**Background**

Builders of robot handling machines fit vacuum grippers that lift sheet metal, board and shallow domed panels. They buy the gripping elements ready made and screw them to their own vacuum lines. They need a flat vacuum suction cup with its fitting, whose worn sealing part their customers can replace on the machine.

**Goals**

- Hold 82 N at -20 kPa, 231 N at -60 kPa and 330 N at -90 kPa. The middle figure is a hanging load of 11.8 kg with a safety factor of 2.
- Hold 169 N along the surface at -90 kPa.
- Grip flat work, and work domed to a radius of 150 mm.
- Let the work settle by no more than 3 mm, so that it can be placed accurately.
- Last a million picks on dry sheet.
- Keep grains of 0.5 mm and larger out of the vacuum line.
- Allow the worn part to be changed while the vacuum connection stays made.

**Constraints**

- Connection: a 1/8 NPT male fitting, which carries both load and vacuum.
- The clear patch on the work is 90 mm across. Nothing may reach beyond it, also under vacuum.
- Height at most 30 mm; mass at most 120 g.
- The machine's mounting plate lies directly above, so tools come in from one side only. Service staff have plain hand tools and no torque wrench.
- Use at 10 to 50 °C, in damp air and on lightly oiled sheet.
- 5,000 a year, at a production cost of no more than €20 each.
- The maker turns metal parts and moulds small plastic ones. Its moulds can have two side slides at most, and assembly is by hand.

The designer's answer:

**What the vacuum has to hold**

1. **The weakest vacuum sets the size.** 82 N at 20 kPa needs 82 / 0.02 = 4,100 mm², a circle of 72.3 mm. The other two ratings need only 70.0 and 68.3 mm. A 70 mm seal would give 77 N and fail. I let the lip touch the work between 74.8 and 75.4 mm. The inner circle gives 4,394 mm², so 88, 264 and 395 N before the skirt's own losses. The free lip is 77 mm across and spreads to about 78 mm, inside the 90 mm patch.

2. **The soft part is a short skirt under a stiff roof.** The skirt is about 1.8 mm thick and is both seal and return spring. Polyurethane of 60 Shore A is chosen over softer silicone because the lip drags over sheet a million times. The roof has the radius of the most domed work, 150 mm.

3. **Cleats stop the work.** Flat work lands on the outer ring of cleats after 2 mm, and these give about 0.3 mm more at full vacuum. The three inner rings step up towards the middle, so that on a 150 mm dome the lip lands about 0.25 mm before any cleat. Gaps of 3 mm between cleats let air out from the rim. Sideways, 169 N against 395 N of contact force asks for a friction of 0.43.

**Changing the cup under a mounting plate**

4. **A split ring with two cross screws joins cup and fitting.** I weigh three joints:
   - A cup with the port in its own metal core has the fewest pieces, but every change breaks the vacuum connection.
   - A flange with screws from above needs a key where the mounting plate lies.
   - A two-part ring round a flange opens from the side, and both its screws face the same way. It wins.

   The disc with the port stays on the machine.

5. **The cup needs a metal collar.** The ring squeezes the collar with about 990 N (see 7) on a ring-shaped area from 50.2 to 54.2 mm, or 328 mm². That is 3.0 MPa, close to the stiffness of polyurethane this soft, so a soft collar would flatten and creep. An aluminium plate is therefore moulded into the cup. Its bare rim is the collar, and its 64 mm foot backs the roof and the skirt's root. At the neck the foot is 1.19 mm thick. With all 330 N at the foot's edge, 7.5 mm out, the stress is 330 × 7.5 / (π × 49 × 1.19² / 6) = 68 MPa, against about 275 MPa at yield. Over a million picks fatigue governs, though, and the corner between neck and foot is still drawn sharp: it needs a radius, and a fatigue sum before release.

6. **Aluminium for the disc too.** It has 14.6 cm³: 39 g in aluminium, 115 g in steel, which would use up nearly the whole mass limit.

**A clamp that works without a torque wrench**

7. **Cones turn light screws into a firm joint.** The disc's flange has a 40° cone and the plate's rim a 30° cone. The ring's channel wedges on both and has 0.4 mm of room behind them, so only the flanks bear. At 0.25 N m past the nut's drag, an M4 screw pulls about 0.25 / (0.2 × 0.004) = 310 N. With friction of 0.16, disc and plate are pressed together with 2π × 310 / (tan 49.1° + tan 39.1°) = 990 N; dry aluminium may rub at 0.3, which leaves about 750 N. The load is 330 N of pull, plus 2 × 169 × 11 / 27 = 138 N from the sideways force: 468 N. A 30° flank locks only above a friction of 0.58, so the halves come off freely.

8. **The seam stays open, with stops inside.** The seam is 1.2 mm wide. Round stops at the screws leave 0.6 mm. A ring 0.15 mm too wide in radius closes each seam by π × 0.15 = 0.47 mm, so it still wedges first. When a screw of a loose ring is overtightened, the stops take load off the ear. A nominal ring has 0.6 mm to close first, about seven times what an eighth of a turn closes, so its ear may bend before they meet.

9. **The ring is milled from aluminium, in spite of the price.** Moulded halves of glass-filled PBT would be cheaper, but above about 1.2 N m their rear ear may crack, which can drop the load. Creep may also take half of their clamping force, and the loosest ring would then keep only about 285 N, below the pull. Aluminium 6061-T6 is tougher and hardly creeps. It is anodised, since bare aluminium can seize on the plate's bare rim. If milling a pair takes ten minutes at €60 an hour, it eats half of the €20.

**Air path and seal**

10. **The seal asks nothing of the clamp.** A 21 × 1.5 mm nitrile O-ring sits in a groove on the disc's spigot and seals radially in the plate's 24 mm bore, squeezed about 22 %. A face seal would take part of the clamping force.

11. **Mesh before port.** A bought screen with 0.4 mm openings leaves 78 mm² open, more than the 60 mm² inside the port's thread. It is pressed into the disc, and the plate below shuts it in. The port is a parallel 1/8-27 NPSF thread. There are no cables or hoses; the machine's ejector supplies the vacuum.

12. **Hex for the spanner.** It is 25 mm across flats and 7 mm high, nearly all of it above the ring, and reached from the side.

**Making**

- Cup: polyurethane, injection moulded over the primed plate. Two slides form the shoulder under the plate's rim. The mould parts at the lip's upper edge, off the sealing face.
- Plate: aluminium 6061-T6, turned from bar on both sides, six holes drilled. At 5,000 a year, turning needs no casting tool.
- Disc: the same alloy, turned with thread and groove, hex milled, anodised black.
- Clamp halves: aluminium 6061-T6, milled and anodised black. The slopes of 0.6° along the screws may be cut straight. The maker turns and moulds, so the milling may have to be bought in.
- Bought: mesh filter, O-ring, two M4 × 16 cap screws, two M4 lock nuts.

**Assembly and service**

1. Mould the cup round the plate.
2. Press the filter into the disc and roll the O-ring into its groove.
3. Push the disc's spigot into the plate until the faces meet.
4. Put the nuts into the rear half, each with a drop of glue on one flat, clear of the thread.
5. Slide on the rear half, then the front half.
6. Drive both screws in turn. The seam stays open.
7. Test for leaks on glass at -60 kPa.

To change a cup, take out the two screws and remove the halves. The disc stays on the machine. With a plain key, turn each screw an eighth of a turn past snug.

**Check against the brief**

- Pull: missed at -20 kPa on oily sheet, otherwise to be tested. I estimate that the skirt lets go of dry flat work at about 82, 238 and 358 N. There is no margin at -20 kPa, and oily sheet holds less. So the lip must grow, for which the 90 mm patch leaves room, and roof and cleats must be reshaped with it: 2 mm more across already uses up the 0.25 mm by which the lip lands first on the dome. The size has to be found by test on oiled sheet.
- 169 N sideways: missed on oily sheet, to be tested on dry; it depends on a friction of 0.43. Oily sheet is usually reckoned at about 0.1, or 40 N, so the cleats need a fine, sharp tread that cuts the oil film; its grip and wear have to be tested.
- Dome of 150 mm: shape met with the present lip, holding force to be tested. Work curved in one direction only falls 4.7 mm across the lip, too much for this cup.
- Settling: about 2.3 mm at full vacuum by estimate, limit 3 mm; to be tested.
- Million picks: to be tested, once the plate has its radius and fatigue sum (see 5).
- Grains of 0.5 mm: met, 0.4 mm openings.
- Change with the connection made: met. The plate goes with the worn cup, which makes the spare dearer.
- 1/8 NPT male: met. A plain NPT fitting takes sealant.
- 90 mm patch: met as modelled, about 78 mm under vacuum; the larger lip has to be measured when spread.
- Height: met, 26 mm against 30 mm. Mass: open. It is about 117 g as modelled, and the larger lip adds a little more, against the limit of 120 g. It has to be worked out anew with that lip, and metal taken off if it goes over.
- Tools from one side: met for spanner and key.
- No torque wrench: to be tested. An eighth of a turn past snug closes each seam by 0.09 mm; the loosest ring leaves 0.13 mm before its stops meet. If only the ring's section of about 33 mm² gave way, it would stretch by 0.1 % and load each screw with about 2.2 kN, or 1.8 N m. Ears and cones give way too, but a seventh of that load is enough. Aluminium yields at 275 MPa and glass-filled PBT breaks at about 130 MPa, so the ear should stand about 1.2 × 275 / 130 = 2.5 N m, and it bends before it breaks. Whether the halves still come off freely has to be tried.
- 10 to 50 °C, damp and oil: missed in damp air, otherwise to be tested. Ring, disc and plate are of one alloy, so they grow alike and the clamping force stays. Screws and nuts are only blackened, which rusts in damp air; they must be zinc-plated instead.
- Two slides at most: met.
- €20: not costed. Bought small parts and turning without casting tools serve it; milled clamp halves do not. The milling has to be quoted and all pieces added up before release; if the sum passes €20, the clamp halves must be made more cheaply.

The model below still has the smaller lip, the plain cleats, the plate's sharp corner, and blackened screws and nuts. All four hold up its release; each of the first three can let the work slip or fall.

design.py (build123d, millimetres) builds the pieces and their assembly, and ends with product, the parts list, where each made piece names the folder of its shop programs. Its other words: bodies: what moves as one, the first standing still; joins: how the copies of a body hold; joints: a tree, each at 0 in the pose drawn; holds_by: the pair that keeps a setting, or hand, or load; order: each copy with the way it comes from, and how far; show: about six seconds of the product at work; stands: false if it is held, hung or bolted down; mounted: what a wall, door or bench holds; flexes: a piece that bends as the hinge; part_of: the larger machine; in_place: wound, tied or threaded where it sits; carries: the load of its use; yearly: how many are made in a year; spec: the ratings, loads, sizes and flows of such a product; tools: tool points with their payload.

FILE: design.py
"""Flat vacuum suction cup, size 75, on a clamp-ring fitting with a 1/8-27 NPSF port and a mesh filter."""
from math import hypot, radians, sqrt, tan

from build123d import *


# Cup, polyurethane of 60 Shore A. Heights are measured from the lip plane.
LIP_D = 77
RIM_H = 1.5
RIM_LOW_D, RIM_LOW_Z = 76.3, 0.4  # lower edge of the upright rim
FOOT_D = 75.4  # where the lip touches the work
LIP_LAND = 0.3
SHOULDER_D = 59
SHOULDER_Z = 7.5  # just clear of the ring
SHOULDER_BLEND = 2
WORK_R = 150  # the most domed work that the cup is rated for; the roof has the same radius
ROOF_D, ROOF_Z = 68, 2.4  # where the roof meets the skirt; the hollow holds 18 cm3 with throat and port
ROOF_BLEND = 3
THROAT_D = 15
STROKE = 2  # flat work lands on the outer cleats after this travel; they give 0.3 more at full vacuum
# Mean radius, count, height of the tips. They step up inward and stand 0.25 clear of the rated dome when the lip lands
CLEAT_RINGS = ((12, 6, 4.6), (19, 12, 3.9), (25, 12, 3.1), (31, 12, STROKE))
CLEAT_W, CLEAT_H = 2.6, 1.8  # taken at the root, inside the roof
CLEAT_GAP = 3  # radial air channels
CLEAT_DRAFT = 5
CLEAT_CORNER = 1

# Plate, moulded into the cup. Its wide foot backs the roof and the skirt's root; its bare neck and rim are the cup's collar.
CUP_H = 13
CHANNEL_D = 55  # the ring's channel, which takes a collar of this nominal size
TAKE_UP = 0.4  # radial room behind the ring's flanks, so that only they bear
COLLAR_D = CHANNEL_D - 2 * TAKE_UP
NECK_D = 49  # groove under the rim, for the ring's lower lip
NECK_TOP_Z = 10.2
HOOK_ANGLE = 30  # cone under the rim, too steep for the ring to lock on it
BACKING_D = 64  # the plate's foot
BACKING_EDGE, BACKING_BLEND = 0.4, 1
COVER, SKIN = 1.2, 0.8  # polyurethane under the foot and over it
PILOT_D = 24  # the O-ring seals in this bore
PILOT_DEPTH = 4.4
PILOT_LEAD, PILOT_LEAD_ANGLE = 0.9, 25  # lead-in for the O-ring
KEY_COUNT = 6  # holes in the foot that the polyurethane keys through
KEY_CIRCLE = 53.5
KEY_D = 2.5

# Disc with hex boss
HEIGHT = 26
FACE_D = 45
FACE_Z = 19
FACE_EDGE = 0.5
HEX_AF = 25
HEX_TOP_D = 24.8
HEX_CHAMFER = 30
HEX_ROOT = 0.5
PORT_D = 10.05  # 1/8-27 NPSF to ASME B1.20.3, major diameter: Dryseal roots on a pitch diameter of 9.4
PORT_PITCH = 25.4 / 27
PORT_MINOR_D = 8.75  # the standard's crests (8.63 at least), so that a fitting seals dry
PORT_MOUTH_D = 10.6
FLANGE_D = COLLAR_D
FLANGE_Z = 16
FLANK_ANGLE = 40  # cone of the flange, on which the ring wedges
SPIGOT_D = PILOT_D - 0.1  # centres the disc in the plate
SPIGOT_Z = CUP_H - PILOT_DEPTH + 0.2  # clear of the pilot's floor, so that the joint faces meet
LEAD_IN = 0.4
PLENUM_Z = 14.5  # room behind the mesh
SEAL_ID, SEAL_CORD = 21, 1.5  # O-ring 21 x 1.5 of 70 Shore A on the spigot; it seals radially and asks nothing of the clamp
GROOVE_D = 21.7  # stretches it 3 % and squeezes it 22 %
GROOVE_W, GROOVE_LAND = 2, 1.1  # filled to 75 %

# Mesh filter
FILTER_D = 18
FILTER_H = 1.5
FILTER_PRESS = 0.1  # the thin rim yields; in use the plate also shuts it in
MESH_WIRE, MESH_OPENING = 0.2, 0.4

# Clamp ring
RING_D = 60.5
RING_LOW_Z = 7.7
RING_TOP_Z = 19.1
RING_OPENING_D = 47
BAND_TOP_Z = 12.7
BAND_EDGE = 2.5
SLOPE_ANGLE = 47
CROWN_Z = 19
CROWN_R = 5.5
EAR_SPAN = 75
EAR_TIP_W = 8.4  # from the middle of the split to where tip and flank would meet
EAR_FLANK_ANGLE = 32
EAR_CORNER_R = 13.5
EAR_ROOT_X = 15  # the flanks end inside the round part
EAR_CROWN_R = 6.2
EAR_BLEND = 6
FOOT_EDGE = 1.4
SPLIT_GAP = 1.2  # stays open, so that the screws draw the flanks tight
STOP_D, STOP_TAPER = 6.6, 3  # a stop round each screw, inside the split
STOP_GAP = 0.6  # even the loosest ring wedges tight before its stops meet; if a screw is overtightened, they take load off the ear of a loose ring, but that of a nominal one may bend first
SEAM_EDGE = 0.3
MOUTH_EDGE = 0.2
DRAFT = 0.6  # top, underside and ear tips, along the screws
CHANNEL_TOP_Z = CUP_H + 0.4
HOOK_D = NECK_D + 2 * TAKE_UP
CHANNEL_CORNER = 0.4
FLARE, FLARE_L = 0.5, 2  # lead-in at both ends of the channel
SCREW_SPACING = 63
SCREW_Z = 13.4
SEAT_Y = 5.6  # from the middle of the split to where the heads bear
NUT_SEAT_Y = 4.5  # the screw passes the nut's locking collar and ends inside the pocket
SCREW_L = 16  # ISO 4762 M4, tightened at least 0.25 N m past the nut's drag: 750 to 990 N between disc and plate
SCREW_HOLE_D = 4.5
COUNTERBORE_D = 7.4
SEAT_CORNER = 0.2
NUT_POCKET_AF, NUT_POCKET_D = 7.1, 8.3  # a bore with two flats, for an ISO 10511 M4 lock nut; glue keeps it in when the ring is open
NUT_POCKET_CORNER = 1  # leaves room for a 2 mm cutter
HOLE_DRAFT = 0.6
PEG_X, PEG_Z = 35, 10.2  # each half has one peg and one socket
PEG_D, PEG_H, PEG_TAPER, PEG_PLAY = 2.4, 2.6, 3, 0.4
SOCKET_DEPTH = 3

SCREW_XS = (-SCREW_SPACING / 2, SCREW_SPACING / 2)


def slope(angle):
    return tan(radians(angle))


def flank_z(d):
    """Height of the cone that flange and ring share, at diameter d."""
    return CHANNEL_TOP_Z + (CHANNEL_D - d) / 2 * slope(FLANK_ANGLE)


def hook_z(d):
    """Height of the cone that the plate's rim and the ring share, at diameter d."""
    return NECK_TOP_Z + (d - NECK_D) / 2 * slope(HOOK_ANGLE)


def roof_z(d, above=0):
    """Height of the domed roof at diameter d, or of the dome that lies so far above it."""
    return ROOF_CENTRE_Z + sqrt((WORK_R + above) ** 2 - (d / 2) ** 2)


ROOF_CENTRE_Z = ROOF_Z - sqrt(WORK_R ** 2 - (ROOF_D / 2) ** 2)
SKIRT_SLOPE = 2 * (SHOULDER_Z - RIM_H) / (LIP_D - SHOULDER_D)
BACKING_Z = SHOULDER_Z - SKIN
BACKING_TOP_D = SHOULDER_D - 2 * SKIN * (hypot(1, SKIRT_SLOPE) - 1) / SKIRT_SLOPE
BACKING_EDGE_Z = BACKING_Z - (BACKING_D - BACKING_TOP_D) / 2 * SKIRT_SLOPE
PILOT_MOUTH_D = PILOT_D + 2 * PILOT_LEAD * slope(PILOT_LEAD_ANGLE)
FLANGE_TOP_D = CHANNEL_D - 2 * (FLANGE_Z - CHANNEL_TOP_Z) / slope(FLANK_ANGLE)
FILTER_SEAT_Z = SPIGOT_Z + FILTER_H
GROOVE_Z = SPIGOT_Z + GROOVE_LAND


def corners(sketch, *points):
    """The vertices of a sketch at these points."""
    return [v for v in sketch.vertices() if any(hypot(v.X - x, v.Y - y) < 1e-3 for x, y in points)]


def make_plate():
    throat, nose = (THROAT_D / 2, roof_z(THROAT_D, COVER)), (BACKING_D / 2, roof_z(BACKING_D, COVER))
    with BuildPart() as plate:
        # Dished foot, neck, coned rim and pilot
        with BuildSketch(Plane.XZ) as section:
            with BuildLine():
                RadiusArc(throat, nose, WORK_R + COVER)
                Polyline(
                    nose, (BACKING_D / 2, BACKING_EDGE_Z), (BACKING_TOP_D / 2, BACKING_Z), (NECK_D / 2, BACKING_Z),
                    (NECK_D / 2, NECK_TOP_Z), (COLLAR_D / 2, hook_z(COLLAR_D)), (COLLAR_D / 2, CUP_H),
                    (PILOT_MOUTH_D / 2, CUP_H), (PILOT_D / 2, CUP_H - PILOT_LEAD), (PILOT_D / 2, CUP_H - PILOT_DEPTH),
                    (THROAT_D / 2, CUP_H - PILOT_DEPTH), throat)
            make_face()
            fillet(corners(section, nose, (BACKING_D / 2, BACKING_EDGE_Z)), BACKING_EDGE)
            fillet(corners(section, (BACKING_TOP_D / 2, BACKING_Z)), BACKING_BLEND)
            chamfer(corners(section, (COLLAR_D / 2, CUP_H)), LEAD_IN)
        revolve(axis=Axis.Z)
        # Key holes through the foot
        with BuildSketch(Plane.XY.offset(BACKING_Z)):
            with PolarLocations(KEY_CIRCLE / 2, KEY_COUNT):
                Circle(KEY_D / 2)
        extrude(amount=-BACKING_Z, mode=Mode.SUBTRACT)
    return plate.part


def make_cup():
    throat, knee = (THROAT_D / 2, roof_z(THROAT_D)), (ROOF_D / 2, ROOF_Z)
    with BuildPart() as cup:
        # Domed roof, skirt, and the shoulder that ends against the plate's neck
        with BuildSketch(Plane.XZ) as section:
            with BuildLine():
                RadiusArc(throat, knee, WORK_R)
                Polyline(
                    knee, (FOOT_D / 2 - LIP_LAND, 0), (FOOT_D / 2, 0), (RIM_LOW_D / 2, RIM_LOW_Z), (LIP_D / 2, RIM_H),
                    (SHOULDER_D / 2, SHOULDER_Z), (THROAT_D / 2, SHOULDER_Z), throat)
            make_face()
            fillet(corners(section, knee), ROOF_BLEND)
            fillet(corners(section, (SHOULDER_D / 2, SHOULDER_Z)), SHOULDER_BLEND)
        revolve(axis=Axis.Z)
        # Rings of cleats, parted by radial air channels
        for radius, count, tip in CLEAT_RINGS:
            with BuildSketch(Plane.XY.offset(tip + CLEAT_H)) as ring:
                Circle(radius + CLEAT_W / 2)
                Circle(radius - CLEAT_W / 2, mode=Mode.SUBTRACT)
                with PolarLocations(radius, count):
                    Rectangle(2 * CLEAT_W, CLEAT_GAP, mode=Mode.SUBTRACT)
                fillet(ring.vertices(), CLEAT_CORNER)
            extrude(ring.sketch, amount=CLEAT_H, dir=(0, 0, -1), taper=CLEAT_DRAFT)
        # The plate's room; its key holes fill with polyurethane
        add(make_plate(), mode=Mode.SUBTRACT)
    return cup.part


def make_disc():
    with BuildPart() as disc:
        # Hex boss with its turned chamfer
        with BuildSketch(Plane.XY.offset(FACE_Z)):
            RegularPolygon(HEX_AF / 2, 6, major_radius=False)
        extrude(amount=HEIGHT - FACE_Z)
        with BuildSketch(Plane.XZ):
            Polygon((HEX_TOP_D / 2, HEIGHT), (FACE_D / 2, HEIGHT),
                    (FACE_D / 2, HEIGHT - (FACE_D - HEX_TOP_D) / 2 * slope(HEX_CHAMFER)), align=None)
        revolve(axis=Axis.Z, mode=Mode.SUBTRACT)
        # Face, coned flange and spigot
        with BuildSketch(Plane.XZ) as section:
            Polygon(
                (0, SPIGOT_Z), (SPIGOT_D / 2, SPIGOT_Z), (SPIGOT_D / 2, CUP_H), (FLANGE_D / 2, CUP_H),
                (FLANGE_D / 2, flank_z(FLANGE_D)), (FLANGE_TOP_D / 2, FLANGE_Z), (FACE_D / 2, FLANGE_Z),
                (FACE_D / 2, FACE_Z), (0, FACE_Z), align=None)
            fillet(corners(section, (FACE_D / 2, FACE_Z), (FACE_D / 2, FLANGE_Z)), FACE_EDGE)
            chamfer(corners(section, (SPIGOT_D / 2, SPIGOT_Z)), LEAD_IN)
        revolve(axis=Axis.Z)
        fillet(disc.edges().filter_by(GeomType.LINE).filter_by_position(Axis.Z, FACE_Z - 0.01, FACE_Z + 0.01), HEX_ROOT)
        # Port, plenum and filter seat
        with BuildSketch(Plane.XZ):
            Polygon(
                (0, SPIGOT_Z), (FILTER_D / 2 + LEAD_IN, SPIGOT_Z), (FILTER_D / 2, SPIGOT_Z + LEAD_IN),
                (FILTER_D / 2, FILTER_SEAT_Z), (THROAT_D / 2, FILTER_SEAT_Z), (THROAT_D / 2, PLENUM_Z),
                (PORT_D / 2, PLENUM_Z), (PORT_D / 2, HEIGHT - (PORT_MOUTH_D - PORT_D) / 2),
                (PORT_MOUTH_D / 2, HEIGHT), (0, HEIGHT), align=None)
        revolve(axis=Axis.Z, mode=Mode.SUBTRACT)
        # O-ring groove round the spigot
        with BuildSketch(Plane.XY.offset(GROOVE_Z)):
            Circle(PILOT_D / 2)
            Circle(GROOVE_D / 2, mode=Mode.SUBTRACT)
        extrude(amount=GROOVE_W, mode=Mode.SUBTRACT)
    return disc.part


def ring_room(low, high):
    """What the ring encloses between two heights: lower lip, channel, upper lip."""
    with BuildPart() as room:
        with BuildSketch(Plane.XZ) as section:
            channel = [(HOOK_D / 2, hook_z(HOOK_D)), (CHANNEL_D / 2, hook_z(CHANNEL_D)),
                       (CHANNEL_D / 2, CHANNEL_TOP_Z), (RING_OPENING_D / 2, flank_z(RING_OPENING_D))]
            Polygon((0, low), (HOOK_D / 2, low), *channel, (RING_OPENING_D / 2, high), (0, high), align=None)
            fillet(corners(section, *channel), CHANNEL_CORNER)
        revolve(axis=Axis.Z)
    return room.part


def channel_flares():
    """What the lead-ins take from both ends of the channel of the half that lies at -y."""
    with BuildPart() as flares:
        with BuildSketch(Plane.XZ.offset(SPLIT_GAP / 2)) as mouth:
            bottom = [(CHANNEL_D / 2 + FLARE, hook_z(CHANNEL_D)), (CHANNEL_D / 2 + FLARE, CHANNEL_TOP_Z)]
            Polygon((FACE_D / 2 + FLARE, hook_z(FACE_D)), *bottom, (FACE_D / 2 + FLARE, flank_z(FACE_D)), align=None)
            fillet(corners(mouth, *bottom), CHANNEL_CORNER)
        extrude(amount=2 * FLARE_L, dir=(-FLARE, -FLARE_L, 0))
        mirror(about=Plane.YZ)
    return flares.part


def screw_plane(x, y):
    """Square to a screw of the half that lies at -y, looking outward."""
    return Plane((x, y, SCREW_Z), x_dir=(1, 0, 0), z_dir=(0, -1, 0))


def clamp_half():
    """What both halves share. The ring's axis is z, and the half lies at -y."""
    low, split_face = RING_LOW_Z - 1, Plane.XZ.offset(SPLIT_GAP / 2)
    with BuildPart() as half:
        # Pad that forms both ears: its flanks run into the round part
        tip, root = EAR_SPAN / 2 - EAR_TIP_W * slope(DRAFT), EAR_ROOT_X
        root_y = -EAR_TIP_W - (tip - root) * slope(EAR_FLANK_ANGLE)
        with BuildSketch(Plane.XY.offset(low)) as pad:
            Polygon((EAR_SPAN / 2, 0), (-EAR_SPAN / 2, 0), (-tip, -EAR_TIP_W), (-root, root_y), (root, root_y),
                    (tip, -EAR_TIP_W), align=None)
            fillet(corners(pad, (-tip, -EAR_TIP_W), (tip, -EAR_TIP_W)), EAR_CORNER_R)
        extrude(amount=HEIGHT - low)
        split(bisect_by=Plane((0, 0, RING_TOP_Z), z_dir=(0, -slope(DRAFT), 1)), keep=Keep.BOTTOM)
        fillet([e for e in half.faces().sort_by(Axis.Z)[-1].edges() if abs(e.center().X) > root], EAR_CROWN_R)
        # Round part: upright band, slope and crown
        crown = (RING_D / 2 - (CROWN_Z - BAND_TOP_Z) / slope(SLOPE_ANGLE), CROWN_Z)
        with BuildSketch(Plane.XZ) as section:
            Polygon((0, low), (RING_D / 2, low), (RING_D / 2, BAND_TOP_Z), crown, (0, CROWN_Z), align=None)
            fillet(corners(section, (RING_D / 2, BAND_TOP_Z)), BAND_EDGE)
            fillet(corners(section, crown), CROWN_R)
        revolve(axis=Axis.Z, revolution_arc=-180)
        Cylinder(RING_OPENING_D / 2, 2 * HEIGHT, mode=Mode.SUBTRACT)
        # Hollow blends from the band up between ears and round part
        upright = [e for e in half.edges() if abs((e @ 0).X - (e @ 1).X) < 0.01]
        fillet([e for e in upright if e.center().Y < -SEAT_Y and abs(e.center().X) > RING_OPENING_D / 2], EAR_BLEND)
        # Underside with its rounded edge
        split(bisect_by=Plane((0, 0, RING_LOW_Z), z_dir=(0, slope(DRAFT), 1)))
        foot = half.faces().sort_by(Axis.Z)[0].edges()
        fillet([e for e in foot if (e @ 0.5).Y < -1 and hypot((e @ 0.5).X, (e @ 0.5).Y) > NECK_D / 2], FOOT_EDGE)
        # Channel that wedges the disc's flange and the plate's rim together, with its lead-ins
        add(ring_room(low, HEIGHT), mode=Mode.SUBTRACT)
        split(bisect_by=split_face)
        add(channel_flares(), mode=Mode.SUBTRACT)
        # Open seam over the ears, with rounded edges
        seam = half.edges().filter_by_position(Axis.Y, -SPLIT_GAP / 2 - 0.001, 0)
        fillet([e for e in seam if abs(e.center().X) > CHANNEL_D / 2 + 1 or e.center().Z > CROWN_Z], SEAM_EDGE)
        # Stops in line with heads and nuts
        with BuildSketch(*[screw_plane(x, -SPLIT_GAP / 2) for x in SCREW_XS]):
            Circle(STOP_D / 2)
        extrude(amount=-(SPLIT_GAP - STOP_GAP) / 2, taper=STOP_TAPER)
        # Screw holes
        with BuildSketch(*[screw_plane(x, -SEAT_Y) for x in SCREW_XS]):
            Circle(SCREW_HOLE_D / 2)
        extrude(amount=-SEAT_Y, taper=-HOLE_DRAFT, mode=Mode.SUBTRACT)
        # Peg and socket that line the halves up
        with BuildSketch(split_face):
            with Locations((PEG_X, PEG_Z)):
                Circle((PEG_D - PEG_PLAY) / 2)
        extrude(amount=-PEG_H, taper=PEG_TAPER)
        with BuildSketch(split_face):
            with Locations((-PEG_X, PEG_Z)):
                Circle(PEG_D / 2)
        extrude(amount=SOCKET_DEPTH, taper=PEG_TAPER, mode=Mode.SUBTRACT)
    return half.part


def make_front_clamp_half():
    with BuildPart() as half:
        add(clamp_half())
        # Counterbores for the screw heads
        with BuildSketch(*[screw_plane(x, -SEAT_Y) for x in SCREW_XS]):
            Circle(COUNTERBORE_D / 2)
        extrude(amount=RING_D / 2, taper=-HOLE_DRAFT, mode=Mode.SUBTRACT)
        mouths = [e for e in half.edges(Select.NEW) if e.bounding_box().max.Y < -SEAT_Y - 0.1]
        fillet(mouths, MOUTH_EDGE)
        seats = half.faces().filter_by(Plane.XZ).filter_by_position(Axis.Y, -SEAT_Y - 0.01, -SEAT_Y + 0.01)
        fillet([e for seat in seats for e in seat.outer_wire().edges()], SEAT_CORNER)
    return half.part


def make_rear_clamp_half():
    with BuildPart() as half:
        add(clamp_half())
        # Pockets for the nuts
        with BuildSketch(*[screw_plane(x, -NUT_SEAT_Y) for x in SCREW_XS]) as pocket:
            Circle(NUT_POCKET_D / 2)
            Rectangle(NUT_POCKET_AF, 2 * NUT_POCKET_D, mode=Mode.INTERSECT)
            fillet(pocket.vertices(), NUT_POCKET_CORNER)
        extrude(amount=RING_D / 2, mode=Mode.SUBTRACT)
    return half.part


def make_mesh_filter():
    pitch = MESH_WIRE + MESH_OPENING
    wires = int(THROAT_D / pitch)
    with BuildPart() as screen:
        # Crimped rim
        with BuildSketch():
            Circle((FILTER_D + FILTER_PRESS) / 2)
            Circle(THROAT_D / 2, mode=Mode.SUBTRACT)
        extrude(amount=FILTER_H)
        chamfer(screen.edges().filter_by(GeomType.CIRCLE).sort_by(SortBy.RADIUS)[-2:], LEAD_IN)
        # Wire cloth: warp and weft are drawn straight, one above the other
        for side, turn in ((1, 0), (-1, 90)):
            with BuildSketch(Plane.XY.offset(FILTER_H / 2 + side * 0.55 * MESH_WIRE).rotated((0, 0, turn))):
                with GridLocations(pitch, 0, wires, 1):
                    Rectangle(MESH_WIRE, FILTER_D)
                Circle(THROAT_D / 2 + LEAD_IN, mode=Mode.INTERSECT)
            extrude(amount=MESH_WIRE / 2, both=True)
    return screen.part


def make_o_ring():
    with BuildPart() as ring:
        Torus((SEAL_ID + SEAL_CORD) / 2, SEAL_CORD / 2)
    return ring.part


def make_screw():
    """ISO 4762 M4."""
    d, head_d, head_h, key, key_depth, edge = 4, 7, 4, 3, 2.2, 0.5
    with BuildPart() as screw:
        Cylinder(head_d / 2, head_h, align=(Align.CENTER, Align.CENTER, Align.MIN))
        fillet(screw.edges().sort_by(Axis.Z)[-1], edge)
        Cylinder(d / 2, SCREW_L, align=(Align.CENTER, Align.CENTER, Align.MAX))
        chamfer(screw.edges().sort_by(Axis.Z)[0], edge)
        with BuildSketch(Plane.XY.offset(head_h)):
            RegularPolygon(key / 2, 6, major_radius=False, rotation=30)
        extrude(amount=-key_depth, mode=Mode.SUBTRACT)
    return screw.part


def make_nut():
    """ISO 10511 M4, with a nylon insert."""
    collar_d, collar_top_d, whole = 6.6, 5.6, 5
    d, flats, height, face_d, edge_d, edge = 4, 7, 3.2, 6.9, 8.2, 0.4
    with BuildPart() as nut:
        with BuildSketch():
            RegularPolygon(flats / 2, 6, major_radius=False)
        extrude(amount=height)
        with BuildSketch(Plane.XZ):
            Polygon((d / 2, 0), (face_d / 2, 0), (edge_d / 2, edge), (edge_d / 2, height - edge),
                    (face_d / 2, height), (d / 2, height), align=None)
        revolve(axis=Axis.Z, mode=Mode.INTERSECT)
        with BuildSketch(Plane.XZ):
            Polygon((d / 2, height), (collar_d / 2, height), (collar_d / 2, whole - edge), (collar_top_d / 2, whole),
                    (d / 2, whole), align=None)
        revolve(axis=Axis.Z)
    return nut.part


if __name__ == "__main__":
    screw, nut = make_screw(), make_nut()
    assembly = Compound(children=[
        Location() * make_cup(),  # Cup-1
        Location() * make_plate(),  # Plate-1
        Location() * make_disc(),  # Disc-1
        Location((0, 0, SPIGOT_Z)) * make_mesh_filter(),  # Mesh filter-1
        Location((0, 0, GROOVE_Z + GROOVE_W / 2)) * make_o_ring(),  # O-ring-1
        Location() * make_front_clamp_half(),  # Front clamp half-1
        Location((0, 0, 0), (0, 0, 180)) * make_rear_clamp_half(),  # Rear clamp half-1
        *[Location((x, -SEAT_Y, SCREW_Z), (90, 0, 0)) * screw for x in SCREW_XS],  # Screw
        *[Location((x, NUT_SEAT_Y, SCREW_Z), (-90, 0, 30)) * nut for x in SCREW_XS],  # Nut
    ])

product = {
    "name": "Flat vacuum suction cup 75 with clamp-ring fitting",
    "yearly": 5000,
    "part_of": "robot vacuum gripper",
    "pieces": {
        "Cup": {"folder": "cup", "material": "TPU", "finish": "#2c9c46 plastic"},
        "Plate": {"folder": "plate", "material": "aluminium 6061-T6", "finish": "aluminium"},
        "Disc": {"folder": "disc", "material": "aluminium 6061-T6", "finish": "black anodised",
                 "threads": [{"male": False, "d": PORT_D, "pitch": PORT_PITCH, "from": [0, 0, HEIGHT], "to": [0, 0, PLENUM_Z]}]},
        # Milled; anodised so that the halves do not seize on the plate's bare rim
        "Front clamp half": {"folder": "front_clamp_half", "material": "aluminium 6061-T6", "finish": "black anodised"},
        "Rear clamp half": {"folder": "rear_clamp_half", "material": "aluminium 6061-T6", "finish": "black anodised"},
        "Mesh filter": {"bought": "rimmed wire mesh filter disc 18 x 1.5, 0.4 mm openings",
                        "material": "stainless steel 304", "finish": "stainless steel", "grams": 1},
        "O-ring": {"bought": "ORING 21x1.5", "material": "rubber NBR", "finish": "black rubber"},
        "Screw": {"bought": "ISO4762 M4x16", "finish": "blackened steel"},
        "Nut": {"bought": "ISO10511 M4", "finish": "blackened steel"},
    },
    "bodies": {
        "fitting": ["Disc-1", "Plate-1", "Mesh filter-1", "O-ring-1", "Front clamp half-1", "Rear clamp half-1",
                    "Screw-1", "Screw-2", "Nut-1", "Nut-2"],
        "lip": ["Cup-1"],
    },
    "stands": False,
    "mounted": ["Disc-1"],
    "joins": [
        ["Cup-1", "Plate-1", "overmould"],
        ["Mesh filter-1", "Disc-1", "press"],
        ["Nut-1", "Rear clamp half-1", "glue"],
        ["Nut-2", "Rear clamp half-1", "glue"],
        # The screws draw the halves together across the open split; their flanks wedge on the cones of disc and plate
        *[[half, held, "clamp"] for half in ("Front clamp half-1", "Rear clamp half-1") for held in ("Disc-1", "Plate-1")],
    ],
    # Under vacuum the skirt bends all round, about the port's axis, and spreads to 78 until flat work lies on the outer cleats.
    # On domed work down to the rated R150 the lip lands first, and the work then lies on all four rings of cleats.
    "joints": [{"name": "compression", "type": "slide", "on": "fitting", "moves": "lip", "axis": [0, 0, 1],
                "at": [0, (LIP_D + SHOULDER_D) / 4, SHOULDER_Z / 2], "range": [0, STROKE], "flexes": "Cup-1", "holds_by": "load"}],
    "order": [
        {"put": ["Plate-1"]},
        {"put": ["Cup-1"], "in_place": "poured"},  # injection moulded round the plate
        {"group": "fitting", "steps": [
            {"put": ["Disc-1"]},
            {"put": ["Mesh filter-1"], "from": [0, 0, -1], "travel": 10},
            {"put": ["O-ring-1"], "from": [0, 0, -1], "travel": 10}]},
        {"put": ["@fitting"], "from": [0, 0, 1], "travel": 20},
        {"group": "rear half", "steps": [
            {"put": ["Rear clamp half-1"]},
            {"put": ["Nut-1", "Nut-2"], "from": [0, 1, 0], "travel": 20}]},
        {"put": ["@rear half"], "from": [0, 1, 0], "travel": 45},
        {"put": ["Front clamp half-1"], "from": [0, -1, 0], "travel": 45},
        {"put": ["Screw-1", "Screw-2"], "from": [0, -1, 0], "travel": 35},
    ],
    "show": 2 * [{"move": {"compression": STROKE}, "seconds": 1}, {"move": {"compression": STROKE}, "seconds": 1},
                 {"move": {"compression": 0}, "seconds": 1}],
    # Rated 82, 231 and 330 N at -20, -60 and -90 kPa; the skirt lets go of dry work at about 82, 238 and 358 N.
    # The payload is the rating at -60 kPa with a safety factor of 2 for speeding up.
    "tools": [{"on": "Cup-1", "at": [0, 0, 0], "payload_kg": 11.8}],
    "carries": [{"on": ["Plate-1"], "newtons": 330}],
    "spec": {
        "size": [LIP_D, LIP_D, HEIGHT],
        "grams": 117,
        "mates": [["Disc-1", "1/8 NPT"]],  # the port is parallel 1/8-27 NPSF, which takes this taper thread
        "loads": [{"on": "Plate-1", "newtons": 169, "way": [0, -1, 0], "at": [0, 0, STROKE]}],
        # The host's ejector is the only supply. The bore holds by area: the mesh leaves 78 mm2 in openings of 0.4
        "flows": [{"of": "air", "bar": -0.9, "in": [0, 0, STROKE], "out": [0, 0, HEIGHT - 1], "bore": 8}],
    },
}
